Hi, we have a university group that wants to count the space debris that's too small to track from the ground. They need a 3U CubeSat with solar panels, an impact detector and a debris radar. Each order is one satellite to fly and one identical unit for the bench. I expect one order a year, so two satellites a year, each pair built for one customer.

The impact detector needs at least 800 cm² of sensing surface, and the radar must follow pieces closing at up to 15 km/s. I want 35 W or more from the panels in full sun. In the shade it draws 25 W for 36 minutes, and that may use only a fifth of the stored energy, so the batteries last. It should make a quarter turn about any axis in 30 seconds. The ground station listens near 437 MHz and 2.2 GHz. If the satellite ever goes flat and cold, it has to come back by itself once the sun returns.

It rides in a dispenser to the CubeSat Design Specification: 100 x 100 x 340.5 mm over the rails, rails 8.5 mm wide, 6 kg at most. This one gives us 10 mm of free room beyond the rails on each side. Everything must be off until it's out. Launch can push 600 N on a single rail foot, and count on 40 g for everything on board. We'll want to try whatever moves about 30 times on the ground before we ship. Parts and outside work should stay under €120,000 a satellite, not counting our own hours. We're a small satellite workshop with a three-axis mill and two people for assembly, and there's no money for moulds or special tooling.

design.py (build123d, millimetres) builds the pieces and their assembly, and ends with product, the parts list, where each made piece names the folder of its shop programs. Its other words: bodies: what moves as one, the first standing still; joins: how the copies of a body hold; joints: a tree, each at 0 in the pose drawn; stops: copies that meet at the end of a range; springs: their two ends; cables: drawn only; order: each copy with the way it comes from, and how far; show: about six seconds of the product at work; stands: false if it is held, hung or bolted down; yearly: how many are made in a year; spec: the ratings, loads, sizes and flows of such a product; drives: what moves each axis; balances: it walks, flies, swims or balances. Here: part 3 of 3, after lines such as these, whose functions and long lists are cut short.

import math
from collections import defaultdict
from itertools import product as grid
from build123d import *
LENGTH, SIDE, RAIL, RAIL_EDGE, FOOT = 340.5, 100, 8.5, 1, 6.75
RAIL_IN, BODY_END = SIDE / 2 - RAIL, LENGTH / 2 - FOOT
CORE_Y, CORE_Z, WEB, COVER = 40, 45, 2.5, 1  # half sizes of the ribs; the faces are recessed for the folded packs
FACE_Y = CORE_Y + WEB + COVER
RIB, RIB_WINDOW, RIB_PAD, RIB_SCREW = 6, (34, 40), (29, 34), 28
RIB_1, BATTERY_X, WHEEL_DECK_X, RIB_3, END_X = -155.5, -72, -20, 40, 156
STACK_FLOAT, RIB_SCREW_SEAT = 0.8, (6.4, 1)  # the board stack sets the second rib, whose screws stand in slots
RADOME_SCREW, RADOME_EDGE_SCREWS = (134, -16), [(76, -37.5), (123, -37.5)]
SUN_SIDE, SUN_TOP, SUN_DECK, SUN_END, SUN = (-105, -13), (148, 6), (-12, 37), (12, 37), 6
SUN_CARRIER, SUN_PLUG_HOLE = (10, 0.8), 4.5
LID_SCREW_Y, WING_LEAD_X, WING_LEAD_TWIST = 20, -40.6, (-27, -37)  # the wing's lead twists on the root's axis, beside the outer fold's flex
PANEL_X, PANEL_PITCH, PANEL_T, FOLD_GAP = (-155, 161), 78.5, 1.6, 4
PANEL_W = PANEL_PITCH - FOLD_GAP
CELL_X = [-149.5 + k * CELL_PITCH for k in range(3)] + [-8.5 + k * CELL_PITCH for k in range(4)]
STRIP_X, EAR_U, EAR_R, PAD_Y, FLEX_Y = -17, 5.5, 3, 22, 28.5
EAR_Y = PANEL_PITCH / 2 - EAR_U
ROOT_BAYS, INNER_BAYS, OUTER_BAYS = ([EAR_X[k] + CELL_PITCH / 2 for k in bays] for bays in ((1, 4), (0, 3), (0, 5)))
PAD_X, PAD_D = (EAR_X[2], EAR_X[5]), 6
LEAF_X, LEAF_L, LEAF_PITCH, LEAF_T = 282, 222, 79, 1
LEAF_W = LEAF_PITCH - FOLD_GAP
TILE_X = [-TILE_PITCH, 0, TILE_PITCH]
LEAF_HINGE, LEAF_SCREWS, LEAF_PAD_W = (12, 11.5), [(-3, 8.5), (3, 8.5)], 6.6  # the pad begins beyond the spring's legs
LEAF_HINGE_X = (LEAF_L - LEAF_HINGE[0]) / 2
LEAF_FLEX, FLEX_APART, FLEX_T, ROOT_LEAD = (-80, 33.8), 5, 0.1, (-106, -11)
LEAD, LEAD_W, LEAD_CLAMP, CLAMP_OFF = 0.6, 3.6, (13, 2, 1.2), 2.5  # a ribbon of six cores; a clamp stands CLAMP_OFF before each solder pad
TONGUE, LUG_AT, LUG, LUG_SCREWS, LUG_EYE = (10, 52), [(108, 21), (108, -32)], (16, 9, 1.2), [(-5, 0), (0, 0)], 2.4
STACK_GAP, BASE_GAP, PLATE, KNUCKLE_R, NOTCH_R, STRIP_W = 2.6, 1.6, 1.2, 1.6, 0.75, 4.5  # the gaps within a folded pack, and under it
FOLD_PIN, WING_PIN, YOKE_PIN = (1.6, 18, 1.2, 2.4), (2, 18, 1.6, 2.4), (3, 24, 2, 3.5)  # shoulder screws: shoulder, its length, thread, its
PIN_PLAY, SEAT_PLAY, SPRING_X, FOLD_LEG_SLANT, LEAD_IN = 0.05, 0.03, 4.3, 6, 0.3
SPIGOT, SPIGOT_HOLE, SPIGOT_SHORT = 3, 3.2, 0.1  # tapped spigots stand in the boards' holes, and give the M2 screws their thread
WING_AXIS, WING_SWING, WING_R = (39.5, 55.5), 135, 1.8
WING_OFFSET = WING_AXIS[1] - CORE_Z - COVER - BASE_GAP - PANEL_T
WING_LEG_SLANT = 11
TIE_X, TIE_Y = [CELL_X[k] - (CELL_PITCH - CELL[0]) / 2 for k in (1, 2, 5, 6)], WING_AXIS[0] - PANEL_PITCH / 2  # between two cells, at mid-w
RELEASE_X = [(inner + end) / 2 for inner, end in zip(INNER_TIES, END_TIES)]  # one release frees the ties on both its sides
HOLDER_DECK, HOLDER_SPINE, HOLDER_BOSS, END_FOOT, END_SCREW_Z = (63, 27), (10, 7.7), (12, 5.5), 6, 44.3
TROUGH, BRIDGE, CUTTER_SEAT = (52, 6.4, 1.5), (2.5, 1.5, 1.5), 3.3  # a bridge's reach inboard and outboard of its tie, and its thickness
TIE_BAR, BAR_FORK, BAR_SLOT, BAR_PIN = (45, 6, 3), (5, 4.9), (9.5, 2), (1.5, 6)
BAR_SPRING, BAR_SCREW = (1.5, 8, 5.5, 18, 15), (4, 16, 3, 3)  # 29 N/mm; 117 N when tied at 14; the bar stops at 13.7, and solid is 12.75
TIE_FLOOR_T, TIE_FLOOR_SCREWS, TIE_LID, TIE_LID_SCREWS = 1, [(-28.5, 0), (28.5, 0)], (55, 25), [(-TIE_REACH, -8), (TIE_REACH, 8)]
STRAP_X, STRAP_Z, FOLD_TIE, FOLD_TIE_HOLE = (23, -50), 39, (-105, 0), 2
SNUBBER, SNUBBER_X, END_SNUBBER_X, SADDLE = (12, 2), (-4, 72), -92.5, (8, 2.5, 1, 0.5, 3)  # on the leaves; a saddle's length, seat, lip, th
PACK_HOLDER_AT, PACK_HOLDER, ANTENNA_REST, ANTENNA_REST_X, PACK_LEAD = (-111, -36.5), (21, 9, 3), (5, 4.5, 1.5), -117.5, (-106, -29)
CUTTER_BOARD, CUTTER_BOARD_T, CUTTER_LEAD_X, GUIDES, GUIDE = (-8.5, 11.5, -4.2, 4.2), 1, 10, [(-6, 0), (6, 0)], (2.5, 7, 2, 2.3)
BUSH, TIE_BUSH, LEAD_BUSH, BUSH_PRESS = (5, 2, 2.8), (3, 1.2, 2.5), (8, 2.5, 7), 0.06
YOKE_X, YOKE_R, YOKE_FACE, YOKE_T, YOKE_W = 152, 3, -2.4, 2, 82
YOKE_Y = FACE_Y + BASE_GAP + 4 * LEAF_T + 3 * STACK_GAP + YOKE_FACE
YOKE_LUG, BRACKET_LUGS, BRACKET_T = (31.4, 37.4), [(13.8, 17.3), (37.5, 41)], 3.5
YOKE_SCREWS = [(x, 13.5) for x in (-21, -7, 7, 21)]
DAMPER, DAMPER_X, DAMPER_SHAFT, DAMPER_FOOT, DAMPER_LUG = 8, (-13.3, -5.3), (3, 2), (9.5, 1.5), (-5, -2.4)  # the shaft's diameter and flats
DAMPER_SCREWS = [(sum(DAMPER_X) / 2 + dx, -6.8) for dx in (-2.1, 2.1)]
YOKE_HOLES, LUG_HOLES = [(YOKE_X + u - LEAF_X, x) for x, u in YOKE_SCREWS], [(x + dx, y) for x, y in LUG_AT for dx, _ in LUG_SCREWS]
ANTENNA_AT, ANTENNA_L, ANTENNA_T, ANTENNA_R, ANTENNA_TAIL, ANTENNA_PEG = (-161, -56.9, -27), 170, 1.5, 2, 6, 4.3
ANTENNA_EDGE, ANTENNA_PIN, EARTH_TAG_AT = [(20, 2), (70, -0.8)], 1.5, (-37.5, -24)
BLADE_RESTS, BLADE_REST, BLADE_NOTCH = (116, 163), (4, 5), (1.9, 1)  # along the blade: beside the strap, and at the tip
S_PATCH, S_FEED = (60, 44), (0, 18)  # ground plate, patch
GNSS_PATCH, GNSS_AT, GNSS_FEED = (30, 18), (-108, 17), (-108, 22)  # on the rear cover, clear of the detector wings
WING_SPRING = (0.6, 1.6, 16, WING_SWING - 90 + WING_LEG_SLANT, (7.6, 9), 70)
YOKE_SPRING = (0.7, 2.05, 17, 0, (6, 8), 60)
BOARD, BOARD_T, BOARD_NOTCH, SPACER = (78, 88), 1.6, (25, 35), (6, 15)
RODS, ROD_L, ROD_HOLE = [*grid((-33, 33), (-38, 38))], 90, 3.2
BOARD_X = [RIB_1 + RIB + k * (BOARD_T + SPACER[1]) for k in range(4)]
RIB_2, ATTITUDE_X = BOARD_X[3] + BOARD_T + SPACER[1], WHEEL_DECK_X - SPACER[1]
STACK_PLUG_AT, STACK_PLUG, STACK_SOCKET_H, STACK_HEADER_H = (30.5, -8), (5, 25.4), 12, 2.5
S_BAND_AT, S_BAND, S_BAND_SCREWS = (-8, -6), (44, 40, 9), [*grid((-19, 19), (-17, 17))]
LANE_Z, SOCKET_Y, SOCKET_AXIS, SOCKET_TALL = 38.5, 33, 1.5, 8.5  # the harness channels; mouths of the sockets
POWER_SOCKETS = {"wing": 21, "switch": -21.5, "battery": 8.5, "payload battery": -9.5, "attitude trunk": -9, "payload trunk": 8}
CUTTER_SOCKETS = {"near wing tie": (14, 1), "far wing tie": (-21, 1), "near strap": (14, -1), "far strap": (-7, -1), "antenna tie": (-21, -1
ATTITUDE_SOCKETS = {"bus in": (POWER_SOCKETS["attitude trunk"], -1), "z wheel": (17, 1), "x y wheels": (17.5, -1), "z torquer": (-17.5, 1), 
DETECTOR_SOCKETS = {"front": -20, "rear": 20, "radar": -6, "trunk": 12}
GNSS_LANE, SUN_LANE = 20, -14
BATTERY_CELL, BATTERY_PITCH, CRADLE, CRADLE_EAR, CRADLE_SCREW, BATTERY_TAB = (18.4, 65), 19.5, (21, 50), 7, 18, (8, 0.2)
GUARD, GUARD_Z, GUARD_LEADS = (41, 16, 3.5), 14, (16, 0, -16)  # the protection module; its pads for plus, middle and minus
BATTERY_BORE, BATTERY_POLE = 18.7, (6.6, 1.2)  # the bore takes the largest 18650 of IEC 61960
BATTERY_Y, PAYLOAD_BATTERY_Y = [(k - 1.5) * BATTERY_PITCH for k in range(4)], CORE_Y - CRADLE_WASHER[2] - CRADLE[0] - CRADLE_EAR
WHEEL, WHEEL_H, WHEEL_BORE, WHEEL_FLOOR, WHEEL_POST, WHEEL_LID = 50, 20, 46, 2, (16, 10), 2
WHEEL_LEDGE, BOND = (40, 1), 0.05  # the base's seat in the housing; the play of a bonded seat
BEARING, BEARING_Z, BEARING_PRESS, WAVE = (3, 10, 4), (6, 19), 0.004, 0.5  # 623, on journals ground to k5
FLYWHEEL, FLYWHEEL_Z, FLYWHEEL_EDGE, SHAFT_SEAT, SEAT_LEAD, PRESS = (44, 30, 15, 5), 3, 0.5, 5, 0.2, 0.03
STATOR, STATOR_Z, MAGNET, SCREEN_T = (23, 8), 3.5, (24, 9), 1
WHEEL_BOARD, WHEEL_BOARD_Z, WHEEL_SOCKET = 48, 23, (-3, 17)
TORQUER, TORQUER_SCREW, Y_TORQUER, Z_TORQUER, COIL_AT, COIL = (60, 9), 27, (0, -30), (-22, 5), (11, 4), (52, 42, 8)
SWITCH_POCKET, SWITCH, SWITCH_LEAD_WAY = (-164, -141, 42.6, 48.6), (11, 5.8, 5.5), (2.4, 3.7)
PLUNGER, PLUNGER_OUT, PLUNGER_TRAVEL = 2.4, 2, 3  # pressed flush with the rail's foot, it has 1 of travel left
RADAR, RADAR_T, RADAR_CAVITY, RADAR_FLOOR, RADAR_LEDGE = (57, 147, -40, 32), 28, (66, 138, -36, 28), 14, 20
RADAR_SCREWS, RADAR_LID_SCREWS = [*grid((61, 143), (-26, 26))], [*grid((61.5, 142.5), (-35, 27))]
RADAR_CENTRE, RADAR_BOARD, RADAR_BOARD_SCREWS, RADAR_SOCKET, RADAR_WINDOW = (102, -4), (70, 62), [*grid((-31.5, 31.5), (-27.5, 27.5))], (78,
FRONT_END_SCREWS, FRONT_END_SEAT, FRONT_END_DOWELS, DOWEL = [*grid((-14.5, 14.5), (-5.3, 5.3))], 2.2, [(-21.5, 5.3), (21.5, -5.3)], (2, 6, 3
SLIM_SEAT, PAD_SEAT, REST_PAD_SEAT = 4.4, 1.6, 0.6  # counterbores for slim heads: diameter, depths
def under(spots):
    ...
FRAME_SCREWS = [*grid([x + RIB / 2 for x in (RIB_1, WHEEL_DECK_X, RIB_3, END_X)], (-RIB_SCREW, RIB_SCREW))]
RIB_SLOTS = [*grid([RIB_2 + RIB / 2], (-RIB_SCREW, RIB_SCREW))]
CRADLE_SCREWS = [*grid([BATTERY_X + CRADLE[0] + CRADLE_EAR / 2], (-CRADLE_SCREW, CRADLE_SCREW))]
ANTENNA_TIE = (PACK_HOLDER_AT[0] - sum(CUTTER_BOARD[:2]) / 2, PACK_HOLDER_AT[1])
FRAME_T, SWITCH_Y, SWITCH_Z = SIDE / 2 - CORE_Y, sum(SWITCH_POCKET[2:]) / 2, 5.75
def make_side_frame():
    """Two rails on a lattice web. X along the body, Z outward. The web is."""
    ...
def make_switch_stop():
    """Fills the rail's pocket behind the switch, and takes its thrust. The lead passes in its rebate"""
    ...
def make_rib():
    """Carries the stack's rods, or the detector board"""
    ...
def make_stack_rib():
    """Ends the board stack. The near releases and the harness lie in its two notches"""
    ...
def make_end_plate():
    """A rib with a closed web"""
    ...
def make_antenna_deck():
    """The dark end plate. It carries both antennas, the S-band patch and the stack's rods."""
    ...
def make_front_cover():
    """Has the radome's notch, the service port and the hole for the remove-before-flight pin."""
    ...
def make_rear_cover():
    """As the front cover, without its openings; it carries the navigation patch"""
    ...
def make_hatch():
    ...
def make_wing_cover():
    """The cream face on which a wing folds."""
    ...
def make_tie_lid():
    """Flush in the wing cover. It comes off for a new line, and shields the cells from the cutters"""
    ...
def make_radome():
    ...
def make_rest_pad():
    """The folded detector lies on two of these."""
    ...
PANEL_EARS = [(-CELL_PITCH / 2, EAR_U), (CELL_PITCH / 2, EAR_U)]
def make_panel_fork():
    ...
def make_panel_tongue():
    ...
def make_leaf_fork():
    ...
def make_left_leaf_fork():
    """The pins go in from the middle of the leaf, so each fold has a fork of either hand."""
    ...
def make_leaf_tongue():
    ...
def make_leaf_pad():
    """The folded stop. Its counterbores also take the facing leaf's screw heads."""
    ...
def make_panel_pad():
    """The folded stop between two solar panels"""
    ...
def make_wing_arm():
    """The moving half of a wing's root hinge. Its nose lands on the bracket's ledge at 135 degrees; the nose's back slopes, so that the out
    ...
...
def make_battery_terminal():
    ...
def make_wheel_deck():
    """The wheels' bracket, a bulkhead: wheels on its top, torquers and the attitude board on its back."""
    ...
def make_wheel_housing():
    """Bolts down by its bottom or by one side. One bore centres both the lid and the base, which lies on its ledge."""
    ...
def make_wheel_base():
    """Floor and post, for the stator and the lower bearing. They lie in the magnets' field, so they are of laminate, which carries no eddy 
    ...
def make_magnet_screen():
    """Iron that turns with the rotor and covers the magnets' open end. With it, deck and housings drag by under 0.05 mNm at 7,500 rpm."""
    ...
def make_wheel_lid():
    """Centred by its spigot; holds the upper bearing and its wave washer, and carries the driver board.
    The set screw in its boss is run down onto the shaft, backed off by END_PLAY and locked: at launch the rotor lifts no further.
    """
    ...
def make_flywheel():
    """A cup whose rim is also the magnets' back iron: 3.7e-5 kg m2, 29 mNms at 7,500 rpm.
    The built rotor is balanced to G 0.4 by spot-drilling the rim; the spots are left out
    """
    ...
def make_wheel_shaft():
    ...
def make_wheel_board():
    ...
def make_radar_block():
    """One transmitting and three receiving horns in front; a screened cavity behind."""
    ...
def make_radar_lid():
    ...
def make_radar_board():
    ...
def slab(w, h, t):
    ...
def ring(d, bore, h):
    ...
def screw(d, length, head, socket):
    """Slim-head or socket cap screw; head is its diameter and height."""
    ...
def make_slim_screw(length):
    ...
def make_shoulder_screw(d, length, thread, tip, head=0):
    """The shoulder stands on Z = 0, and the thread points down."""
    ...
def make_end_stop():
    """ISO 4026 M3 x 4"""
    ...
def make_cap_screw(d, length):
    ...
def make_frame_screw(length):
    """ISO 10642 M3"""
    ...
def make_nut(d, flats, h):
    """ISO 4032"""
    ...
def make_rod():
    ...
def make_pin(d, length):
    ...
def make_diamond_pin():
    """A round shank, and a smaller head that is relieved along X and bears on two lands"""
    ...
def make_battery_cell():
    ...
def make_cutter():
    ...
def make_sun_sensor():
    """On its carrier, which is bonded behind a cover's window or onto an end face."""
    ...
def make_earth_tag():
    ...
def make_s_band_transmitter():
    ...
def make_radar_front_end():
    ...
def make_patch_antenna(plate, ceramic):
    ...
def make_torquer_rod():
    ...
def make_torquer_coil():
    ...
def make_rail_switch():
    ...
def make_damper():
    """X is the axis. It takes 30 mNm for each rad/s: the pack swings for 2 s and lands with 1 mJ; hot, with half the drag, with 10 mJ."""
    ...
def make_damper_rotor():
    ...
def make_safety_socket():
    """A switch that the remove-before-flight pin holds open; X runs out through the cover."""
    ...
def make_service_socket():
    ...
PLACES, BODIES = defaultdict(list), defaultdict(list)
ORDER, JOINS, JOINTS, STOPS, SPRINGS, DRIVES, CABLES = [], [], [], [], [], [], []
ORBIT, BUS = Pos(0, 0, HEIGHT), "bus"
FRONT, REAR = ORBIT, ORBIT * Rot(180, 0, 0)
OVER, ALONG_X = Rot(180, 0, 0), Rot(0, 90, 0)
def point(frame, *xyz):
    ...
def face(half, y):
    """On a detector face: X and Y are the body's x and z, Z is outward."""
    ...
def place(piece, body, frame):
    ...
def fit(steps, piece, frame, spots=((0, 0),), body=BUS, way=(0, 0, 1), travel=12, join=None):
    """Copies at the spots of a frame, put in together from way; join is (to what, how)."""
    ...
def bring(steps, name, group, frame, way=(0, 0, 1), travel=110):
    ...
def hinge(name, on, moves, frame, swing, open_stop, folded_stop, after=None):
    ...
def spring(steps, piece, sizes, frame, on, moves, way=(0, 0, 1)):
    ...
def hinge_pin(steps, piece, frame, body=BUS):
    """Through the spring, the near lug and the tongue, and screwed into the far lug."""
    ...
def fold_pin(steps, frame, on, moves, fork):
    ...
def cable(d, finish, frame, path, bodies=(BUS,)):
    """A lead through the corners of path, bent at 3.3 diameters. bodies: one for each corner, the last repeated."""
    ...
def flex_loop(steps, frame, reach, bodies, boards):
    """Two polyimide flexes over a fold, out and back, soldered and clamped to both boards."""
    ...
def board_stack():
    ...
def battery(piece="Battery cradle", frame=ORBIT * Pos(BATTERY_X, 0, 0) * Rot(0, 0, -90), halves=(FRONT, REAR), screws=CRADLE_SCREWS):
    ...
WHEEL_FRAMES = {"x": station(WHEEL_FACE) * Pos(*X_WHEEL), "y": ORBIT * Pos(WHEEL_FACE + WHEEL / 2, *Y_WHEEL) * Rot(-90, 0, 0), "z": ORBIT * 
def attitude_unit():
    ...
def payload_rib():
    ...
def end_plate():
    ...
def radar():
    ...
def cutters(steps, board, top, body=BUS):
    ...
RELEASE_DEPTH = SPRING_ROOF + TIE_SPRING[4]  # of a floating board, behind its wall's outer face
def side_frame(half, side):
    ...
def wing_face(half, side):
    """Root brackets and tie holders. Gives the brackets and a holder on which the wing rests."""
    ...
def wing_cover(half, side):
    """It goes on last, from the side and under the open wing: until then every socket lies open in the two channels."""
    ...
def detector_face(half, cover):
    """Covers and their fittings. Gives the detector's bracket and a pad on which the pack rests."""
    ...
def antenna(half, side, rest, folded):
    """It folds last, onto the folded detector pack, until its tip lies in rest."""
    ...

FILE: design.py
def solar_wing(half, side, cells_up, brackets, rest):
    """Three panels in a Z fold. In the wing's frame Y runs along the span and Z is the side that folds onto the body."""
    steps, wing = [], half * Pos(0, *WING_AXIS) * Rot(180 - WING_SWING, 0, 0)
    bodies, panels, pads, stops = [f"{side} {p} panel" for p in ("inner", "middle", "outer")], [], defaultdict(list), []
    lines = [wing * Pos(0, PANEL_PITCH, WING_OFFSET - STACK_GAP / 2) * Rot(0, 180, 0), wing * Pos(0, 2 * PANEL_PITCH, WING_OFFSET + PANEL_T + STACK_GAP / 2)]
    heads, inward, solder = Pos(0, 0, -STACK_GAP / 2), Rot(0, 0, 180), PANEL_PITCH / 2 - FLEX_Y
    for k, body in enumerate(bodies):
        middle = wing * Pos(0, (k + 0.5) * PANEL_PITCH, WING_OFFSET + PANEL_T / 2)
        sunny = middle * (Pos() if cells_up else OVER) * Pos(0, 0, PANEL_T / 2)
        panels.append(fit(steps, "Solar panel", sunny, [(0, 0, -PANEL_T)], body, way=(0, 1 if cells_up else -1, 0)))
        fit(steps, "Solar cell", sunny, [(x, 0) for x in CELL_X], body, join=(panels[k], "glue"))
        for spot in [(STRIP_X, -PAD_Y)] * (k < 2) + [(x, EAR_Y) for x in PAD_X] * (k != 1):
            pad_side = middle * Pos(*spot) * (OVER if k == 0 else Pos())
            pads[k].append(fit(steps, "Panel pad", pad_side, [(0, 0, SPIGOT_SHORT - PANEL_T / 2)], body))
            fit(steps, "Slim screw 3", pad_side * OVER, [(0, 0, PANEL_T / 2)], body)
        fit(steps, "Tie post", middle * (OVER if k == 1 else Pos()), [(x, 0, -PANEL_T / 2) for x in TIE_X], body, join=(panels[k], "glue"))
        for piece, turn in ([("Low snubber", Pos()), ("Snubber", OVER)], [("Snubber", Pos())], [])[k]:
            ends = [(0, -x, PANEL_T / 2) for x in (PANEL_X[0] + SNUBBER[1] / 2, PANEL_X[1] - SNUBBER[1] / 2)]
            fit(steps, piece, middle * turn * Rot(0, 0, 90), ends, body, join=(panels[k], "glue"))
        if k == 0:
            for x in ROOT_BAYS:
                frame = wing * Pos(x, 0, 0) * Rot(0, 180, 0)
                arm = fit(steps, "Wing arm", frame, body=body, way=(0, 0, -1), travel=16)
                fit(steps, "Panel screw", frame * Pos(0, 0, -WING_OFFSET), PANEL_EARS, body)
            fit(steps, "Lead clamp", wing * Pos(STRIP_X, solder - CLAMP_OFF, WING_OFFSET) * OVER, body=body, join=(panels[0], "glue"))
            continue
        line, inner = lines[k - 1], bodies[k - 1]
        for x in (INNER_BAYS, OUTER_BAYS)[k - 1]:
            frame = Pos(x, 0, 0) * line
            fork = fit(steps, "Panel fork", frame * inward, body=inner, way=(0, 0, -1))
            tongue = fit(steps, "Panel tongue", frame, body=body, way=(0, 0, -1))
            fit(steps, "Panel screw", frame * heads * inward, PANEL_EARS, inner)
            fit(steps, "Panel screw", frame * heads, PANEL_EARS, body)
            fold_pin(steps, frame * inward, body, inner, fork)
        stops.append((fork, tongue))
        flex_loop(steps, Pos(STRIP_X, 0, 0) * line, solder, (inner, body), panels[k - 1:])
    tip = middle * Pos(0, PANEL_W / 2, PANEL_T / 2) * OVER
    fit(steps, "Tip tab", tip, body=body, way=(0, 0, -1))
    fit(steps, "Panel screw", tip * Pos(0, 0, PANEL_T), TAB_SCREWS, body)
    bring(ORDER, f"{side} wing", steps, wing, (0, 1, 0), 20)
    for x in ROOT_BAYS:
        frame = half * Pos(x, *WING_AXIS)
        spring(ORDER, "Wing spring", WING_SPRING, frame * Pos(SPRING_X, 0, 0) * Rot(90 - WING_LEG_SLANT, 0, 0), BUS, bodies[0], way=(0, 0.15, 1))
        hinge_pin(ORDER, "Wing pin", frame)
    root, inner_fold, outer_fold = (f"{side} wing {n}" for n in ("root", "inner fold", "outer fold"))
    hinge(root, BUS, bodies[0], wing, WING_SWING, (arm, brackets[-1]), (panels[0], rest), {outer_fold: 180, inner_fold: 180})
    hinge(inner_fold, *bodies[:2], lines[0], 180, stops[0], (pads[0][0], panels[1]), {outer_fold: 180, root: 45})
    hinge(outer_fold, *bodies[1:], lines[1], 180, stops[1], (pads[1][0], panels[2]))
    lane, (y, z) = POWER_SOCKETS["wing"], WING_AXIS
    on_panel = [(half.inverse() * wing * Pos(STRIP_X, u, n)).position for u, n in grid((solder, FOLD_GAP / 4), [WING_OFFSET - LEAD / 2])]
    cable(LEAD, "white plastic", half, [*on_panel, *[(x, y, z) for x in WING_LEAD_TWIST], (WING_LEAD_X, y - 0.8, z), (WING_LEAD_X, y - 0.8, LANE_Z), (WING_LEAD_X, lane, LANE_Z), *into(POWER_X, lane)], [bodies[0]] * 3 + [BUS])


def yoke_frame(half):
    return half * Plane((YOKE_X, -YOKE_Y, 0), x_dir=(0, 0, -1), z_dir=(0, -1, 0)).location

def detector_wing(half, side, bracket, rest):
    """Four leaves in a Z fold; the pack swings about the yoke's pins. Gives the rest of the antenna's tip, and the folded pose."""
    steps, root = [], yoke_frame(half)
    bodies, folds = [f"{side} leaf {k}" for k in range(4)], [f"{side} detector fold {k}" for k in (1, 2, 3)]
    heads, inward, leaves = Pos(0, 0, -STACK_GAP / 2), Rot(0, 0, 180), []
    for k, body in enumerate(bodies):
        frame = face(half, YOKE_Y + YOKE_FACE) * Pos(LEAF_X, k * LEAF_PITCH)
        leaves.append(fit(steps, "Leaf" if k else "Root leaf", frame, body=body, way=(0, 1, 0)))
        fit(steps, "Piezo tile", frame, [(x, 0, LEAF_T) for x in TILE_X], body, join=(leaves[k], "glue"))
        if k == 0:
            yoke = fit(steps, "Detector yoke", root, body=body, way=(0, 0, -1))
            fit(steps, "Slim screw 3", root * Pos(0, 0, YOKE_FACE + LEAF_T), YOKE_SCREWS, body)
            fit(steps, "Tie lug", frame * Pos(0, 0, LEAF_T) * OVER, under(LUG_AT), body, (0, 0, -1))
            fit(steps, "Slim screw 2", frame * OVER, under(LUG_HOLES), body)
            fit(steps, "Lead clamp", frame * Pos(ROOT_LEAD[0] - CLAMP_OFF, ROOT_LEAD[1], LEAF_T) * Rot(0, 0, 90), body=body, join=(leaves[0], "glue"))
            cutters(steps, leaves[0], frame * Pos(*FOLD_TIE) * OVER, body)
            blade_rests = fit(steps, "Blade rest", frame * OVER, under([(2 * YOKE_X - LEAF_X - ANTENNA_AT[0] - s, ANTENNA_AT[2]) for s in BLADE_RESTS]), body, join=(leaves[0], "glue"))
            for x, turn in grid(STRAP_X, (0, 180)):
                fit(steps, "Tie saddle", frame * Pos(2 * YOKE_X - LEAF_X - x, 0) * OVER * Rot(0, 0, turn), [(0, LEAF_W / 2)], body, join=(leaves[0], "glue"))
            continue
        inner = bodies[k - 1]
        line = frame * Pos(0, -LEAF_PITCH / 2, LEAF_T / 2) * (Rot(0, 180, 0) if k == 2 else Pos()) * Pos(0, 0, (LEAF_T + STACK_GAP) / 2)
        for s in (-1, 1):
            end = line * Pos(s * LEAF_HINGE_X, 0, 0)
            halves = [(end * inward, inner), (end, body)][::-1 if k == 1 else 1]  # folded, the first and third hinges nest
            pieces = ("Left leaf fork" if (s > 0) == (k == 1) else "Leaf fork", "Leaf tongue")
            fork, tongue = (fit(steps, piece, at, body=on, way=(0, 0, -1)) for piece, (at, on) in zip(pieces, halves))
            pad = fit(steps, "Leaf pad", end * heads, body=body)
            fit(steps, "Slim screw 2", end * heads * inward, LEAF_SCREWS, inner)
            fit(steps, "Black slim screw", end * heads * Pos(0, 0, STACK_GAP - PAD_SEAT), LEAF_SCREWS, body)
            fold_pin(steps, end * inward if s > 0 else end, *((body, inner) if s > 0 else (inner, body)), fork)
        margin = (LEAF_W - SNUBBER[1]) / 2
        closing = frame * (OVER if k == 2 else Pos(0, 0, LEAF_T))
        fit(steps, "Snubber", closing, [*grid(SNUBBER_X, (-margin, margin)), (END_SNUBBER_X, -margin if k == 2 else margin)], body, join=(leaves[k], "glue"))
        if k == 3:
            fit(steps, "Low snubber", frame * OVER, [*grid((SNUBBER_X[1], END_SNUBBER_X), (-margin, margin))], body, join=(leaves[k], "glue"))
        hinge(folds[k - 1], inner, body, line, 180, (fork, tongue), (pad, leaves[k - 1]), dict.fromkeys(folds[:k - 1:-1], 180))
        flex_loop(steps, Pos(LEAF_FLEX[0], 0, 0) * line, LEAF_PITCH / 2 - LEAF_FLEX[1], (inner, body), leaves[k - 1:])
    fit(ORDER, "Lead bush", face(half, FACE_Y), [(YOKE_X, 0, BRACKET_T - LEAD_BUSH[2])], join=(bracket, "press"))
    bring(ORDER, f"{side} detector wing", steps, root, travel=20)
    for s in (-1, 1):
        spring(ORDER, "Yoke spring", YOKE_SPRING, root * Pos(s * (BRACKET_LUGS[0][1] + YOKE_LUG[0]) / 2 - coil_length(*YOKE_SPRING) / 2, 0, 0), BUS, bodies[0])
        fit(ORDER, "Yoke pin", root * Rot(0, 90 * s, 0), [(0, 0, BRACKET_LUGS[0][1])], travel=30)
    fit(ORDER, "Damper", root, travel=16)
    ORDER[-1]["put"].append(place("Damper rotor", bodies[0], root))
    for at in DAMPER_SCREWS:
        fit(ORDER, "Slim screw 4", root * Pos(0, 0, DAMPER_FOOT[1] - DAMPER / 2), [at])
    hinge(f"{side} detector root", BUS, bodies[0], root, 180, (yoke, bracket), (leaves[3], rest), dict.fromkeys(folds[::-1], 180))
    s = 1 if half is FRONT else -1  # both leads go to the upper channel
    y, top = s * DETECTOR_SOCKETS[side], -(YOKE_Y + YOKE_FACE + LEAF_T + LEAD / 2)
    on_leaf = [(LEAF_X + ROOT_LEAD[0] - u, top, ROOT_LEAD[1]) for u in (0, 2 * CLAMP_OFF)]
    cable(LEAD, "black plastic", half, [*on_leaf, (YOKE_X, -YOKE_Y, ROOT_LEAD[1]), (YOKE_X, -YOKE_Y, ROOT_LEAD[1] / 2), (YOKE_X, -YOKE_Y, 0), (YOKE_X, y, 0), (YOKE_X, y, s * LANE_Z), *into(DETECTOR_X, y, s)], [bodies[0]] * 3 + [BUS])
    return blade_rests[1], dict.fromkeys([*folds[::-1], f"{side} detector root"], 180)


RADIO_X, NAVIGATION_X, COMPUTER_X, POWER_X, DETECTOR_X = (x + BOARD_T for x in (*BOARD_X, RIB_3 + RIB))


def into(face_x, y, s=1, way=1):
    """From the upper (s = 1) or lower channel into a socket at the edge of a board's face."""
    return [(face_x + way * SOCKET_AXIS, y, s * LANE_Z), (face_x + way * SOCKET_AXIS, y, s * SOCKET_Y)]


def half_harness(half):
    """The leads that the upper and lower channel have alike."""
    plug = {name: into(BOARD_X[3], lane, s, -1) for name, (lane, s) in CUTTER_SOCKETS.items()}
    for x, way, name in zip(RELEASE_X, (1, -1), ("near wing tie", "far wing tie")):
        y, (lane, _) = TIE_Y + way * CUTTER_LEAD_X, CUTTER_SOCKETS[name]
        cable(0.8, "red plastic", half, [(x, y, CORE_Z - CUTTER_SEAT), (x, y, LANE_Z - 1), (x - 8, lane, LANE_Z), *plug[name]])
    for x, way, name in zip(STRAP_X, (1, -1), ("near strap", "far strap")):
        x, y = x + way * CUTTER_LEAD_X, RELEASE_DEPTH + CUTTER_BOARD_T - CORE_Y - WEB
        cable(0.8, "red plastic", half, [(x, y, -STRAP_Z - 1), (x, CUTTER_SOCKETS[name][0], -STRAP_Z - 1), (x - 12, CUTTER_SOCKETS[name][0], -LANE_Z), *plug[name]])
    (x, z), y, lane = PACK_LEAD, -FACE_Y - PACK_HOLDER[2] - CUTTER_BOARD_T - 0.4, CUTTER_SOCKETS["antenna tie"][0]
    cable(0.8, "red plastic", half, [(ANTENNA_TIE[0] + CUTTER_LEAD_X, y, ANTENNA_TIE[1]), (x, y, z), (x, lane, z), (x - 1, lane, -LANE_Z), *plug["antenna tie"]])
    x, y, z, lane = SWITCH_POCKET[0] + SWITCH[0], -CORE_Y - SWITCH_Z, SWITCH_POCKET[2] + 1.2, POWER_SOCKETS["switch"]
    cable(0.8, "yellow plastic", half, [(x, y, z), (x + 9, y, z), (x + 9, lane, z), (x + 20, lane, LANE_Z + 2), (POWER_X + SOCKET_AXIS, lane, LANE_Z + 2), into(POWER_X, lane)[1]])
    x, z = SUN_SIDE
    cable(0.8, "blue plastic", half, [(x, SUN_CARRIER[1] - CORE_Y - WEB, z), (x, SUN_LANE, z), (x, SUN_LANE, -LANE_Z), *into(COMPUTER_X, SUN_LANE, -1)])
    cable(0.8, "blue plastic", half, [(*SUN_TOP, CORE_Z - SUN_CARRIER[1]), (*SUN_TOP, LANE_Z), *into(DETECTOR_X, SUN_TOP[1])])


def harness():
    top, attitude, low = GUARD_Z + GUARD[1] / 2, ATTITUDE_X - BOARD_T, CORE_Z - HOLDER_SPINE[1] - TIE_FLOOR_T - 1
    plug = {name: into(attitude, y, s, -1) for name, (y, s) in ATTITUDE_SOCKETS.items()}
    x, y = (start + CRADLE[0] + GUARD[2] / 2 for start in (BATTERY_X, PAYLOAD_BATTERY_Y))
    for finish, off in (("red plastic", 1.5), ("black plastic", 3)):
        pin, lane, far = POWER_SOCKETS["battery"] + off, POWER_SOCKETS["payload battery"] + off, RADAR_CENTRE[0] + off
        cable(1.1, finish, ORBIT, [(x, pin, top), (x, pin, LANE_Z), *into(POWER_X, pin)])
        cable(1.1, finish, ORBIT, [(far, y, top), (far, y, low), (far, lane, low), (far - 10, lane, LANE_Z), *into(POWER_X, lane)])
    pin, lane, x, y = POWER_SOCKETS["battery"] - 2, POWER_SOCKETS["payload battery"] - 3, BATTERY_X - 0.7, PAYLOAD_BATTERY_Y - 0.7
    cable(0.8, "white plastic", ORBIT, [(x, pin, 20), (x, pin, LANE_Z), *into(POWER_X, pin)])
    cable(0.8, "white plastic", ORBIT, [(RADAR_CENTRE[0], y, 20), (RADAR_CENTRE[0], y, low), (RADAR_CENTRE[0], lane, low), (RADAR_CENTRE[0] - 10, lane, LANE_Z), *into(POWER_X, lane)])
    cable(1.6, "grey plastic", ORBIT, [*into(POWER_X, POWER_SOCKETS["attitude trunk"], -1)[::-1], *plug["bus in"]])
    pin, lane = POWER_SOCKETS["payload trunk"], DETECTOR_SOCKETS["trunk"]
    cable(1.6, "grey plastic", ORBIT, [*into(POWER_X, pin, -1)[::-1], (BATTERY_X + 15, pin, -LANE_Z), (BATTERY_X + 30, lane, -LANE_Z), *into(DETECTOR_X, lane, -1)])
    (x, z), y, rise = RADAR_SOCKET, DETECTOR_SOCKETS["radar"], DETECTOR_X + 12.5
    cable(1.6, "grey plastic", ORBIT, [*into(DETECTOR_X, y)[::-1], (rise, y, LANE_Z), (rise, y, z), (x, y, z), (x, RADAR_LEDGE + BOARD_T + SOCKET_TALL - CORE_Y, z)])
    mouth = {axis: (ORBIT.inverse() * frame * Pos(*WHEEL_SOCKET, WHEEL_BOARD_Z + BOARD_T + SOCKET_AXIS)).position for axis, frame in WHEEL_FRAMES.items()}
    p, lane = mouth["z"], ATTITUDE_SOCKETS["z wheel"][0]
    cable(1.1, "grey plastic", ORBIT, [p, (p.X, lane, p.Z), (p.X - 8, lane, p.Z), (p.X - 16, lane, LANE_Z), *plug["z wheel"]])
    p, lane = mouth["y"], ATTITUDE_SOCKETS["x y wheels"][0] + 2
    cable(1.1, "grey plastic", ORBIT, [p, (p.X, p.Y, 2 - LANE_Z), (p.X, lane, 2 - LANE_Z), (p.X - 8, lane, 2 - LANE_Z), (p.X - 16, lane, -LANE_Z), *into(attitude, lane, -1, -1)])
    p, lane = mouth["x"], lane - 3.5
    cable(1.1, "grey plastic", ORBIT, [p, (p.X, p.Y, p.Z + 5), (p.X + 10, p.Y, p.Z + 5), (p.X + 10, p.Y, -LANE_Z), (p.X + 10, lane, -LANE_Z), *into(attitude, lane, -1, -1)])
    x = WHEEL_DECK_X - 12
    for name, (y, z) in (("z torquer", (Z_TORQUER[0] + 3, 22)), ("y torquer", (-14, Y_TORQUER[1] + 3)), ("x torquer", (ATTITUDE_SOCKETS["x torquer"][0], COIL_AT[1] + COIL[0] / 2 - 2.5))):
        lane, s = ATTITUDE_SOCKETS[name]
        start = WHEEL_DECK_X - (COIL[2] if name == "x torquer" else TORQUER[1] - 0.6)
        cable(0.8, "green plastic", ORBIT, [(start, y, z), (x, y, z), (x, lane, s * 34), (x, lane, s * LANE_Z), *plug[name]])
    cable(1.1, "black plastic", ORBIT, [*into(RADIO_X, S_FEED[0])[::-1], (RIB_1 - 1, S_FEED[0], LANE_Z), (RIB_1 - 1, *S_FEED), (-BODY_END, *S_FEED)])
    x, y, z = GNSS_FEED[0], CORE_Y - 3.5, -GNSS_FEED[1]
    cable(1.1, "black plastic", ORBIT, [*into(NAVIGATION_X, GNSS_LANE, -1)[::-1], (x, GNSS_LANE, -LANE_Z), (x, GNSS_LANE, z - 8), (x, y, z - 8), (x, y, z), (x, FACE_Y, z)])
    cable(0.8, "blue plastic", ORBIT, [(-BODY_END, *SUN_DECK), (RIB_1, *SUN_DECK), *into(RADIO_X, SUN_DECK[0])])
    cable(0.8, "blue plastic", ORBIT, [(END_X + RIB, *SUN_END), (END_X - 6, *SUN_END), (END_X - 20, SUN_END[0], LANE_Z), *into(DETECTOR_X, SUN_END[0])])


def frame_screws(steps, half, long):
    """long: the places of the screws that pass a cradle's washers."""
    web = face(half, CORE_Y + WEB)
    fit(steps, "Frame screw", web, FRAME_SCREWS)
    fit(steps, "Cradle screw", web, long)
    fit(steps, "Rib screw", web * Pos(0, 0, -RIB_SCREW_SEAT[1]), RIB_SLOTS)


def satellite():
    ORDER.extend(side_frame(REAR, "rear"))
    front = face(FRONT, CORE_Y)
    for name, unit in (("board stack", board_stack), ("battery", battery), ("attitude unit", attitude_unit), ("payload rib", payload_rib), ("end plate", end_plate)):
        bring(ORDER, name, unit(), front)
    bring(ORDER, "payload battery", battery("Payload cradle", ORBIT * Pos(RADAR_CENTRE[0], PAYLOAD_BATTERY_Y, 0), [REAR], RADAR_SCREWS), front)
    frame_screws(ORDER, REAR, CRADLE_SCREWS + RADAR_SCREWS)
    steps = side_frame(FRONT, "front")
    bring(steps, "radar", radar(), front, (0, 0, -1), 20)
    fit(steps, "Frame screw", front * Pos(0, 0, WEB), RADAR_SCREWS)
    bring(ORDER, "front frame", steps, front, travel=45)
    frame_screws(ORDER, FRONT, CRADLE_SCREWS)
    fit(ORDER, "Radome", front, [(0, 0, WEB)])
    fit(ORDER, "Radome screw", face(FRONT, FACE_Y), RADOME_EDGE_SCREWS)
    fit(ORDER, "Slim screw 4", face(FRONT, FACE_Y), [RADOME_SCREW])
    for half, side in ((FRONT, "front"), (REAR, "rear")):
        pack = detector_face(half, f"{side.title()} cover")
        antenna(half, side, *detector_wing(half, side, *pack))
        half_harness(half)
    harness()
    for half, side in ((FRONT, "upper"), (REAR, "lower")):
        solar_wing(half, side, half is FRONT, *wing_face(half, side))
    wing_cover(FRONT, "upper")
    wing_cover(REAR, "lower")


satellite()

if __name__ == "__main__":
    def copies(piece, shape):
        return [at * shape for at in PLACES[piece]]

    assembly = Compound(children=[
        *copies("Side frame", make_side_frame()),  # Side frame
        *copies("Rib", make_rib()),  # Rib
        *copies("Stack rib", make_stack_rib()),  # Stack rib
        *copies("End plate", make_end_plate()),  # End plate
        *copies("Antenna deck", make_antenna_deck()),  # Antenna deck
        *copies("Front cover", make_front_cover()),  # Front cover
        *copies("Rear cover", make_rear_cover()),  # Rear cover
        *copies("Hatch", make_hatch()),  # Hatch
        *copies("Wing cover", make_wing_cover()),  # Wing cover
        *copies("Tie lid", make_tie_lid()),  # Tie lid
        *copies("Radome", make_radome()),  # Radome
        *copies("Rest pad", make_rest_pad()),  # Rest pad
        *copies("Solar panel", make_solar_panel()),  # Solar panel
        *copies("Solar cell", make_solar_cell()),  # Solar cell
        *copies("Panel fork", make_panel_fork()),  # Panel fork
        *copies("Panel tongue", make_panel_tongue()),  # Panel tongue
        *copies("Panel pad", make_panel_pad()),  # Panel pad
        *copies("Wing arm", make_wing_arm()),  # Wing arm
        *copies("Wing bracket", make_wing_bracket()),  # Wing bracket
        *copies("Root leaf", make_root_leaf()),  # Root leaf
        *copies("Leaf", make_leaf()),  # Leaf
        *copies("Piezo tile", make_tile()),  # Piezo tile
        *copies("Leaf fork", make_leaf_fork()),  # Leaf fork
        *copies("Left leaf fork", make_left_leaf_fork()),  # Left leaf fork
        *copies("Leaf tongue", make_leaf_tongue()),  # Leaf tongue
        *copies("Leaf pad", make_leaf_pad()),  # Leaf pad
        *copies("Detector yoke", make_detector_yoke()),  # Detector yoke
        *copies("Detector bracket", make_detector_bracket()),  # Detector bracket
        *copies("Damper", make_damper()),  # Damper
        *copies("Damper rotor", make_damper_rotor()),  # Damper rotor
        *copies("Fold spring", make_fold_spring()),  # Fold spring
        *copies("Wing spring", make_wing_spring()),  # Wing spring
        *copies("Yoke spring", make_yoke_spring()),  # Yoke spring
        *copies("Antenna spring", make_antenna_spring()),  # Antenna spring
        *copies("Fold pin", make_shoulder_screw(*FOLD_PIN, 2.8)),  # Fold pin
        *copies("Wing pin", make_shoulder_screw(*WING_PIN, 3.5)),  # Wing pin
        *copies("Yoke pin", make_shoulder_screw(*YOKE_PIN)),  # Yoke pin
        *copies("Antenna pin", make_pin(ANTENNA_PIN, 12)),  # Antenna pin
        *copies("Antenna peg", make_pin(ANTENNA_PIN, 6)),  # Antenna peg
        *copies("Earth tag", make_earth_tag()),  # Earth tag
        *copies("Antenna", make_antenna()),  # Antenna
        *copies("Antenna bracket", make_antenna_bracket()),  # Antenna bracket
        *copies("Blade rest", make_blade_rest()),  # Blade rest
        *copies("Tip tab", make_tip_tab()),  # Tip tab
        *copies("Snubber", make_snubber()),  # Snubber
        *copies("Low snubber", make_low_snubber()),  # Low snubber
        *copies("Lead clamp", make_lead_clamp()),  # Lead clamp
        *copies("Tie lug", make_tie_lug()),  # Tie lug
        *copies("Tie post", make_tie_post()),  # Tie post
        *copies("Tie saddle", make_tie_saddle()),  # Tie saddle
        *copies("Wing tie holder", make_wing_tie_holder()),  # Wing tie holder
        *copies("Far tie holder", make_far_tie_holder()),  # Far tie holder
        *copies("Tie bar", make_tie_bar()),  # Tie bar
        *copies("Bar pin", make_pin(*BAR_PIN)),  # Bar pin
        *copies("Tie floor", make_tie_floor()),  # Tie floor
        *copies("Bar spring", make_bar_spring()),  # Bar spring
        *copies("Bar screw", make_shoulder_screw(*BAR_SCREW, BAR_SPRING[1])),  # Bar screw
        *copies("Pack tie holder", make_pack_tie_holder()),  # Pack tie holder
        *copies("Tie bush", make_tie_bush()),  # Tie bush
        *copies("Grommet", make_grommet()),  # Grommet
        *copies("Lead bush", make_lead_bush()),  # Lead bush
        *copies("Cutter board", make_cutter_board()),  # Cutter board
        *copies("Line cutter", make_cutter()),  # Line cutter
        *copies("Tie spring", make_tie_spring()),  # Tie spring
        *copies("Guide screw", make_shoulder_screw(*GUIDE, 4)),  # Guide screw
        *copies("Radio board", make_radio_board()),  # Radio board
        *copies("Navigation board", make_navigation_board()),  # Navigation board
        *copies("Computer board", make_computer_board()),  # Computer board
        *copies("Power board", make_power_board()),  # Power board
        *copies("Attitude board", make_attitude_board()),  # Attitude board
        *copies("Detector board", make_detector_board()),  # Detector board
        *copies("Spacer", make_spacer()),  # Spacer
        *copies("Rod", make_rod()),  # Rod
        *copies("Stack connector", slab(*STACK_PLUG, STACK_SOCKET_H)),  # Stack connector
        *copies("Stack header", slab(*STACK_PLUG, STACK_HEADER_H)),  # Stack header
        *copies("S band transmitter", make_s_band_transmitter()),  # S band transmitter
        *copies("Service socket", make_service_socket()),  # Service socket
        *copies("Safety socket", make_safety_socket()),  # Safety socket
        *copies("S band patch", make_patch_antenna(*S_PATCH)),  # S band patch
        *copies("Navigation patch", make_patch_antenna(*GNSS_PATCH)),  # Navigation patch
        *copies("Sun sensor", make_sun_sensor()),  # Sun sensor
        *copies("Rail switch", make_rail_switch()),  # Rail switch
        *copies("Rail switch plunger", make_pin(PLUNGER, 3 + LENGTH / 2 + SWITCH_POCKET[0] + PLUNGER_OUT)),  # Rail switch plunger
        *copies("Switch stop", make_switch_stop()),  # Switch stop
        *copies("Battery cradle", make_battery_cradle()),  # Battery cradle
        *copies("Payload cradle", make_payload_cradle()),  # Payload cradle
        *copies("Cradle washer", make_cradle_washer()),  # Cradle washer
        *copies("Battery cell", make_battery_cell()),  # Battery cell
        *copies("Cell ring", ring(18, BATTERY_POLE[0] + 1, 0.3)),  # Cell ring
        *copies("Battery link", make_battery_link()),  # Battery link
        *copies("Battery terminal", make_battery_terminal()),  # Battery terminal
        *copies("Battery heater", slab(70, 44, 0.3)),  # Battery heater
        *copies("Battery guard", slab(*GUARD)),  # Battery guard
        *copies("Wheel deck", make_wheel_deck()),  # Wheel deck
        *copies("Wheel housing", make_wheel_housing()),  # Wheel housing
        *copies("Wheel base", make_wheel_base()),  # Wheel base
        *copies("Wheel lid", make_wheel_lid()),  # Wheel lid
        *copies("Flywheel", make_flywheel()),  # Flywheel
        *copies("Wheel shaft", make_wheel_shaft()),  # Wheel shaft
        *copies("Wheel board", make_wheel_board()),  # Wheel board
        *copies("Wheel stator", ring(STATOR[0], WHEEL_POST[0] + BOND, STATOR[1])),  # Wheel stator
        *copies("Wheel magnet ring", ring(FLYWHEEL[1] - BOND, *MAGNET)),  # Wheel magnet ring
        *copies("Magnet screen", make_magnet_screen()),  # Magnet screen
        *copies("Bearing inner ring", ring(5.2, BEARING[0], BEARING[2])),  # Bearing inner ring
        *copies("Bearing outer ring", ring(BEARING[1], 5.3, BEARING[2])),  # Bearing outer ring
        *copies("Wave washer", ring(9.8, 7.6, WAVE)),  # Wave washer
        *copies("End stop", make_end_stop()),  # End stop
        *copies("Torquer rod", make_torquer_rod()),  # Torquer rod
        *copies("Torquer coil", make_torquer_coil()),  # Torquer coil
        *copies("Radar block", make_radar_block()),  # Radar block
        *copies("Radar lid", make_radar_lid()),  # Radar lid
        *copies("Radar board", make_radar_board()),  # Radar board
        *copies("Radar front end", make_radar_front_end()),  # Radar front end
        *copies("Dowel", make_pin(*DOWEL[:2])),  # Dowel
        *copies("Diamond pin", make_diamond_pin()),  # Diamond pin
        *copies("Slim screw 2", make_slim_screw(2)),  # Slim screw 2
        *copies("Panel screw", make_slim_screw(2.5)),  # Panel screw
        *copies("Slim screw 3", make_slim_screw(3)),  # Slim screw 3
        *copies("Slim screw 4", make_slim_screw(4)),  # Slim screw 4
        *copies("Slim screw 6", make_slim_screw(6)),  # Slim screw 6
        *copies("Black slim screw", make_slim_screw(3)),  # Black slim screw
        *copies("Radome screw", make_slim_screw(3)),  # Radome screw
        *copies("Frame screw", make_frame_screw(8)),  # Frame screw
        *copies("Cradle screw", make_frame_screw(10)),  # Cradle screw
        *copies("Rib screw", screw(3, 6, (6, 0.8), 2)),  # Rib screw
        *copies("Holder screw", make_cap_screw(2, 8)),  # Holder screw
        *copies("Rail screw", make_cap_screw(2, 10)),  # Rail screw
        *copies("Wheel screw", make_cap_screw(2.5, 6)),  # Wheel screw
        *copies("Bracket screw", make_cap_screw(2.5, 8)),  # Bracket screw
        *copies("Wheel lid screw", make_cap_screw(2.5, 10)),  # Wheel lid screw
        *copies("Board screw", make_cap_screw(3, 12)),  # Board screw
        *copies("Spacer screw", make_cap_screw(3, 22)),  # Spacer screw
        *copies("Nut", make_nut(3, 5.5, 2.4)),  # Nut
        *copies("Small nut", make_nut(2, 4, 1.6)),  # Small nut
    ])

AL, HARD_AL, SHEET_AL, STEEL, WIRE = "aluminium 6061-T6", "aluminium 7075-T6", "aluminium 5052-H32", "stainless steel 304", "stainless spring steel 301"
PALE, BLACK, LILAC = "#cbd8de anodised", "#141416 anodised", "#b9b8c0 plastic"


def made(material, finish, *names, **more):
    return {name: {"folder": name.lower().replace(" ", "_"), "material": material, "finish": finish, **more} for name in names}


def bought(name, finish, material, grams, **more):
    return {"bought": name, "finish": finish, "material": material, "grams": grams, **more}


def thread(d, length, male=True, at=(0, 0)):
    return {"male": male, "d": d, "pitch": {1.2: 0.25, 1.6: 0.35, 2: 0.4, 3: 0.5}[d], "from": [*at, 0], "to": [*at, -length if male else length]}


def slim_screw(length, finish="stainless steel"):
    return bought(f"slim-head screw M2x{length}, head 4 x 0.5, A2, {finish}", finish, STEEL, round(0.04 + 0.02 * length, 2), threads=[thread(2, length)])


def shoulder_screw(kind, grams, d, length, size, tip):
    return bought(f"{kind} shoulder screw {d} x {length}, thread M{size}, A2, with MoS2 dry film", "stainless steel", STEEL, grams, threads=[thread(size, tip)])


def moves(kind, share):
    """All hinges whose name holds kind, at that share of their fold."""
    return {j["name"]: share * j["range"][1] for j in JOINTS if kind in j["name"]}


product = {
    "name": "ADLER-1 3U CubeSat with impact detector and debris radar",
    "yearly": 2,
    "stands": False,  # it flies free; on the ground it lies in a cradle
    "balances": True,
    "pieces": {
        **made(HARD_AL, PALE, "Side frame", "Panel fork", "Panel tongue", "Wing arm", "Wing bracket", "Leaf tongue", "Detector yoke", "Detector bracket", "Tip tab", "Tie lug", "Tie bar", "Tie floor"),
        **made(AL, PALE, "Panel pad", "Tie post", "Tie saddle"),
        **made(HARD_AL, BLACK, "Leaf fork", "Left leaf fork"),

        **made(AL, "aluminium", "Rib", "Stack rib", "End plate", "Spacer", "Battery cradle", "Payload cradle", "Wheel deck", "Wheel housing", "Wheel lid"),
        **made(AL, BLACK, "Antenna deck", threads=[{"male": False, "d": 3, "pitch": 0.5, "from": [*at, 0], "to": [*at, RIB_1 + BODY_END]} for at in RODS]),
        **made(HARD_AL, BLACK, "Wing tie holder", "Far tie holder", "Pack tie holder", "Leaf pad"),
        **made(AL, "gold", "Radar block"),
        **made(SHEET_AL, "gold", "Radar lid"),
        **made(SHEET_AL, "#cbd8de paint", "Front cover", "Rear cover", "Hatch"),
        **made(SHEET_AL, "#e6e3d8 paint", "Wing cover", "Tie lid"),
        **made("PC", "#0c0c0c plastic", "Radome"),
        **made("phenolic laminate", LILAC, "Lead clamp", "Snubber", "Low snubber", "Blade rest"),
        **made("phenolic laminate", "#7a4a22 plastic", "Cradle washer", "Switch stop", "Wheel base"),
        **made("PTFE", "#8d969b plastic", "Rest pad"),
        **made("PTFE", "white plastic", "Tie bush", "Grommet", "Lead bush"),
        **made("acetal (POM)", "#141416 plastic", "Antenna bracket"),
        **made(WIRE, "blackened steel", "Antenna"),
        **made(WIRE, "stainless steel", "Fold spring", "Wing spring", "Yoke spring", "Antenna spring", flexible=True),
        **made(STEEL, "stainless steel", "Tie spring", "Bar spring"),
        **made("stainless steel 430", "stainless steel", "Flywheel", "Magnet screen"),
        **made("stainless steel 303", "stainless steel", "Wheel shaft"),
        **made("steel DC01", "nickel", "Battery link", "Battery terminal"),
        **made("FR4", LILAC, "Solar panel", "Root leaf", "Leaf"),
        **made("FR4", "green plastic", "Radio board", "Navigation board", "Computer board", "Power board", "Attitude board", "Detector board", "Wheel board", "Radar board"),
        **made("FR4", "#141416 plastic", "Cutter board"),
        "Solar cell": bought("triple-junction solar cell 39.5 x 69 with cover glass, bypass diode and front tabs, 2.35 V 0.45 A", "#07060f plastic", "glass", 3),
        "Piezo tile": bought("bendable piezoceramic patch 62 x 65 x 0.4, laminated under compression, both electrodes on one face", "#58666b paint", "ceramic", 8.5),
        "Fold pin": shoulder_screw("low-head", 0.35, *FOLD_PIN),
        "Wing pin": shoulder_screw("low-head", 0.55, *WING_PIN),
        "Yoke pin": shoulder_screw("headless", 1.4, *YOKE_PIN),
        "Guide screw": shoulder_screw("low-head", 0.4, *GUIDE),
        "Bar screw": shoulder_screw("low-head", 2.1, *BAR_SCREW),
        "Bar pin": {"bought": "ISO2338 1.5x6"},
        "Damper": bought("sealed rotary viscous damper 8 x 8 with foot, 63 mNm at 20 rpm, low-outgassing silicone fluid", "aluminium", AL, 1.4),
        "Damper rotor": bought("sealed rotary viscous damper 8 x 8 with foot, 63 mNm at 20 rpm, low-outgassing silicone fluid", "stainless steel", STEEL, 0.5),
        "Antenna pin": bought("grooved pin 1.5 x 12 to ISO 8741, grooves on its rear half, A2", "stainless steel", STEEL, 0.17),
        "Antenna peg": bought("grooved pin 1.5 x 6 to DIN 1473, brass", "brass", "brass C360", 0.09),
        "Earth tag": bought("solder tag for M2, tinned brass", "nickel", "brass C260", 0.07),
        "Line cutter": bought("metal-film resistor 10 ohm, size 0204, overrun for 5 s as a line cutter", "#2a2a30 plastic", "ceramic", 0.05),
        "Stack connector": bought("stack-through socket 2 x 10, 2.54 pitch, 12 high, 3 A", "black plastic", "PBT-GF30", 3.5),  # the pins into the socket below are left out
        "Stack header": bought("pin header 2 x 10, 2.54 pitch, 3 A", "black plastic", "PBT-GF30", 1.5),
        "S band transmitter": bought("S-band transmitter module 2.2 GHz, 5 V 4 W", "aluminium", AL, 40, threads=[thread(2, 4, False, at) for at in S_BAND_SCREWS]),
        "Service socket": bought("shrouded right-angle service socket, 6 pins", "#141416 plastic", "PBT-GF30", 1.5),
        "Safety socket": bought("remove-before-flight switch socket, two poles, normally closed, 1 A", "#141416 plastic", "PBT-GF30", 2),
        "S band patch": bought("S-band patch antenna 60 x 60", "#d5d9de plastic", "ceramic", 45),
        "Navigation patch": bought("active GNSS patch antenna 30 x 30, 3.3 V", "#d8cdb4 plastic", "ceramic", 10),
        "Sun sensor": bought("photodiode sun sensor 6 x 6 on a carrier 10 x 10, 3 mA in full sun", "#8d969b plastic", "glass", 0.25),
        "Rail switch": bought("sprung plunger switch, two poles, 3 mm travel, opens after 1 mm, 1 A", "black plastic", "PBT-GF30", 0.7),
        "Rail switch plunger": bought("sprung plunger switch, two poles, 3 mm travel, opens after 1 mm, 1 A", "black plastic", "PBT-GF30", 0.1),
        "Battery cell": bought("lithium-ion cell 18650 in a sleeved steel can, 3.6 V 3.4 Ah", "nickel", "steel DC01", 47),
        "Cell ring": bought("self-adhesive fish-paper insulator for an 18650 cell's plus pole", "green plastic", "card", 0.06),
        "Battery heater": bought("polyimide foil heater 5 V 4 W with thermostat, thermal fuse and thermistor", "#c98a2b plastic", "PET", 2),
        "Battery guard": bought("2S BMS module HX-2S-D01, 8 A, with HY2120 protection chip against short circuit, overcharge and deep discharge", "green plastic", "FR4", 3),
        "Wheel stator": bought("frameless ironless brushless motor 30 x 9, 8 poles, 5 V 2 W, 2 mNm, three Hall sensors", "copper", "copper", 9),
        "Wheel magnet ring": bought("frameless ironless brushless motor 30 x 9, 8 poles, 5 V 2 W, 2 mNm, three Hall sensors", "nickel", "steel", 17),
        "Bearing inner ring": {"bought": "BEARING 623"},  # stainless, shielded, and filled with PFPE vacuum grease
        "Bearing outer ring": {"bought": "BEARING 623"},
        "Wave washer": bought("wave spring washer 9.8 x 7.6 for bearing 623, 0.9 free", "stainless steel", "spring steel", 0.03, flexible=True),
        "End stop": {"bought": "ISO4026 M3x4"},
        "Torquer rod": bought("magnetic torquer rod 0.2 Am2, 5 V 0.25 W", "copper", "copper", 26),
        "Torquer coil": bought("air-core torquer coil 0.15 Am2, 5 V 0.4 W", "copper", "copper", 45),
        "Radar front end": bought("W-band transceiver module, 2 W at 95 GHz, 1 transmit and 3 receive ports, 5 V 12 W", "gold", "brass C360", 35),
        "Dowel": {"bought": "ISO2338 2x6"},
        "Diamond pin": bought("small-head diamond locating pin, shank 3 m6 x 3.5, head 1.98 x 2.5, A2", "stainless steel", STEEL, 0.23),
        "Rod": {"bought": f"ROD M3x{ROD_L}"},
        "Slim screw 2": slim_screw(2),
        "Panel screw": slim_screw(2.5),
        "Slim screw 3": slim_screw(3),
        "Slim screw 4": slim_screw(4),
        "Slim screw 6": slim_screw(6),
        "Black slim screw": slim_screw(3, "blackened steel"),
        "Radome screw": slim_screw(3, "blackened steel"),
        "Frame screw": {"bought": "ISO10642 M3x8"},
        "Cradle screw": {"bought": "ISO10642 M3x10", "finish": "stainless steel"},
        "Rib screw": bought("slim-head screw M3x6, head 6 x 0.8, A2", "stainless steel", STEEL, 0.45, threads=[thread(3, 6)]),
        "Holder screw": {"bought": "ISO4762 M2x8", "finish": "blackened steel"},
        "Rail screw": {"bought": "ISO4762 M2x10", "finish": "stainless steel"},
        "Wheel screw": {"bought": "ISO4762 M2.5x6"},
        "Bracket screw": {"bought": "ISO4762 M2.5x8", "finish": "blackened steel"},
        "Wheel lid screw": {"bought": "ISO4762 M2.5x10"},
        "Board screw": {"bought": "ISO4762 M3x12"},
        "Spacer screw": {"bought": "ISO4762 M3x22"},
        "Nut": {"bought": "ISO4032 M3"},
        "Small nut": {"bought": "ISO4032 M2"},
    },
    "bodies": {BUS: BODIES[BUS], **BODIES},
    # Besides these joins, every screw and nut is set with thread-locking adhesive (hinge pins and the tie lids' screws by a dry patch), the
    # PTFE bushes and grommets are etched and staked with epoxy, solar cells and tiles are soldered to their pads, and the
    # batteries' ends are covered with polyimide tape. Leads are potted with silicone in the holes of the wheel lids and behind
    # the sun sensors. The welds are spot welds
    "joins": JOINS,
    "joints": JOINTS,  # the hinges are folded by hand and held folded by the tie lines, which are left out
    "stops": STOPS,
    "springs": SPRINGS,
    "drives": DRIVES,
    # Rails: SUN 16.5 V 2.7 A from six strings, by the wing leads (white, sleeved in the covers' notches), or on the ground from the
    # service socket; a diode keeps the batteries off both. Two batteries, each 7.4 V 6.8 Ah from four cells, two in series: each
    # has its protection module, red and black leads, 3 A a pin plug, 5 A fuse and a charger that holds 2 A at most and stops on
    # the battery's own thermistor. Each gives 2.3 A at most, by an ideal diode, to SYS. A converter from SUN, 6.6 V 3 A, holds SYS
    # up when the batteries are flat or tripped, and the sun switches the heaters on. Six rails of 5 V from SYS, each by its own
    # switched and current-limited converter: payload, tripped at 3.75 A, on plugs of 3 x 3 A, and attitude, 3 A (grey trunks, with
    # CAN); core and radio (stack connector), heaters and cutters, 3 A each. Each board makes its own 3.3 V. Radar, S-band
    # transmitter, heaters and cutters run one at a time; beside the radar the wheels keep to rated torque.
    # Stop: three inhibits in the batteries' current, each of which also stops the charge. The remove-before-flight socket and the
    # front rail switch (yellow) work two transistors in the plus line, and the rear rail switch a back-to-back pair in the return.
    # The second poles of all three, in series from SUN, enable the converter; a resistor to ground stops it when any of them opens.
    # Wheels: each stator, 0.4 A rated and 0.8 A peak, and its Hall sensors go by a ribbon to its wheel board, and that by a grey
    # lead to the attitude board. Torquers, 0.08 A at most: bridges of the attitude board (green).
    # Cutters, 0.5 A each and one circuit at a time: antennas, wings and straps by six switches of the power board (red); the
    # detector's folds by two of the detector board (black). Heaters, 0.8 A, with thermistors: power board (white).
    # Radar, 2.6 A: detector board (grey). Tiles: an amplifier each on their leaf, then flexes and the black lead to the detector board.
    # Sun sensors (blue): radio, computer and detector boards. Patches and blades: coaxial leads (black) to the radio and navigation
    # boards. A blade's lead ends with its screen on the earth tag, and its core goes on by a slack braid to the blade's peg.
    # There is no brake or fan.
    "cables": CABLES,
    "order": ORDER,
    "show": [
        {"move": {**moves("detector fold", 1), **moves("wing", 1)}, "seconds": 0.8},
        {"move": moves("detector root", 1), "seconds": 0.5},
        {"move": moves("antenna", 1), "seconds": 0.3},
        {"move": moves("antenna", 0), "seconds": 0.5},
        {"move": moves("wing", 0), "seconds": 1.3},
        {"move": moves("detector root", 0), "seconds": 1},
        {"move": moves("detector fold", 0), "seconds": 1.3},
        {"move": {f"{axis} wheel": 1440 for axis in "xyz"}, "seconds": 0.8, "steady": True},
    ],
    "spec": {
        "grams": 4700,
        "volts": 7.4,
        "hot": {"Battery heater-1": 20, "Battery heater-2": 20},
        "loads": [*({"on": f"Side frame-{k}", "newtons": 600, "way": [1, 0, 0], "at": point(half, -LENGTH / 2, -45.75, -45.75)} for k, half in ((1, REAR), (2, FRONT))),  # launch, on the feet
                  *({"joint": name, "newtons": 2} for name in moves("wing", 0) | moves("detector", 0))],  # ground trials, with the weight hung on wires
    },
}
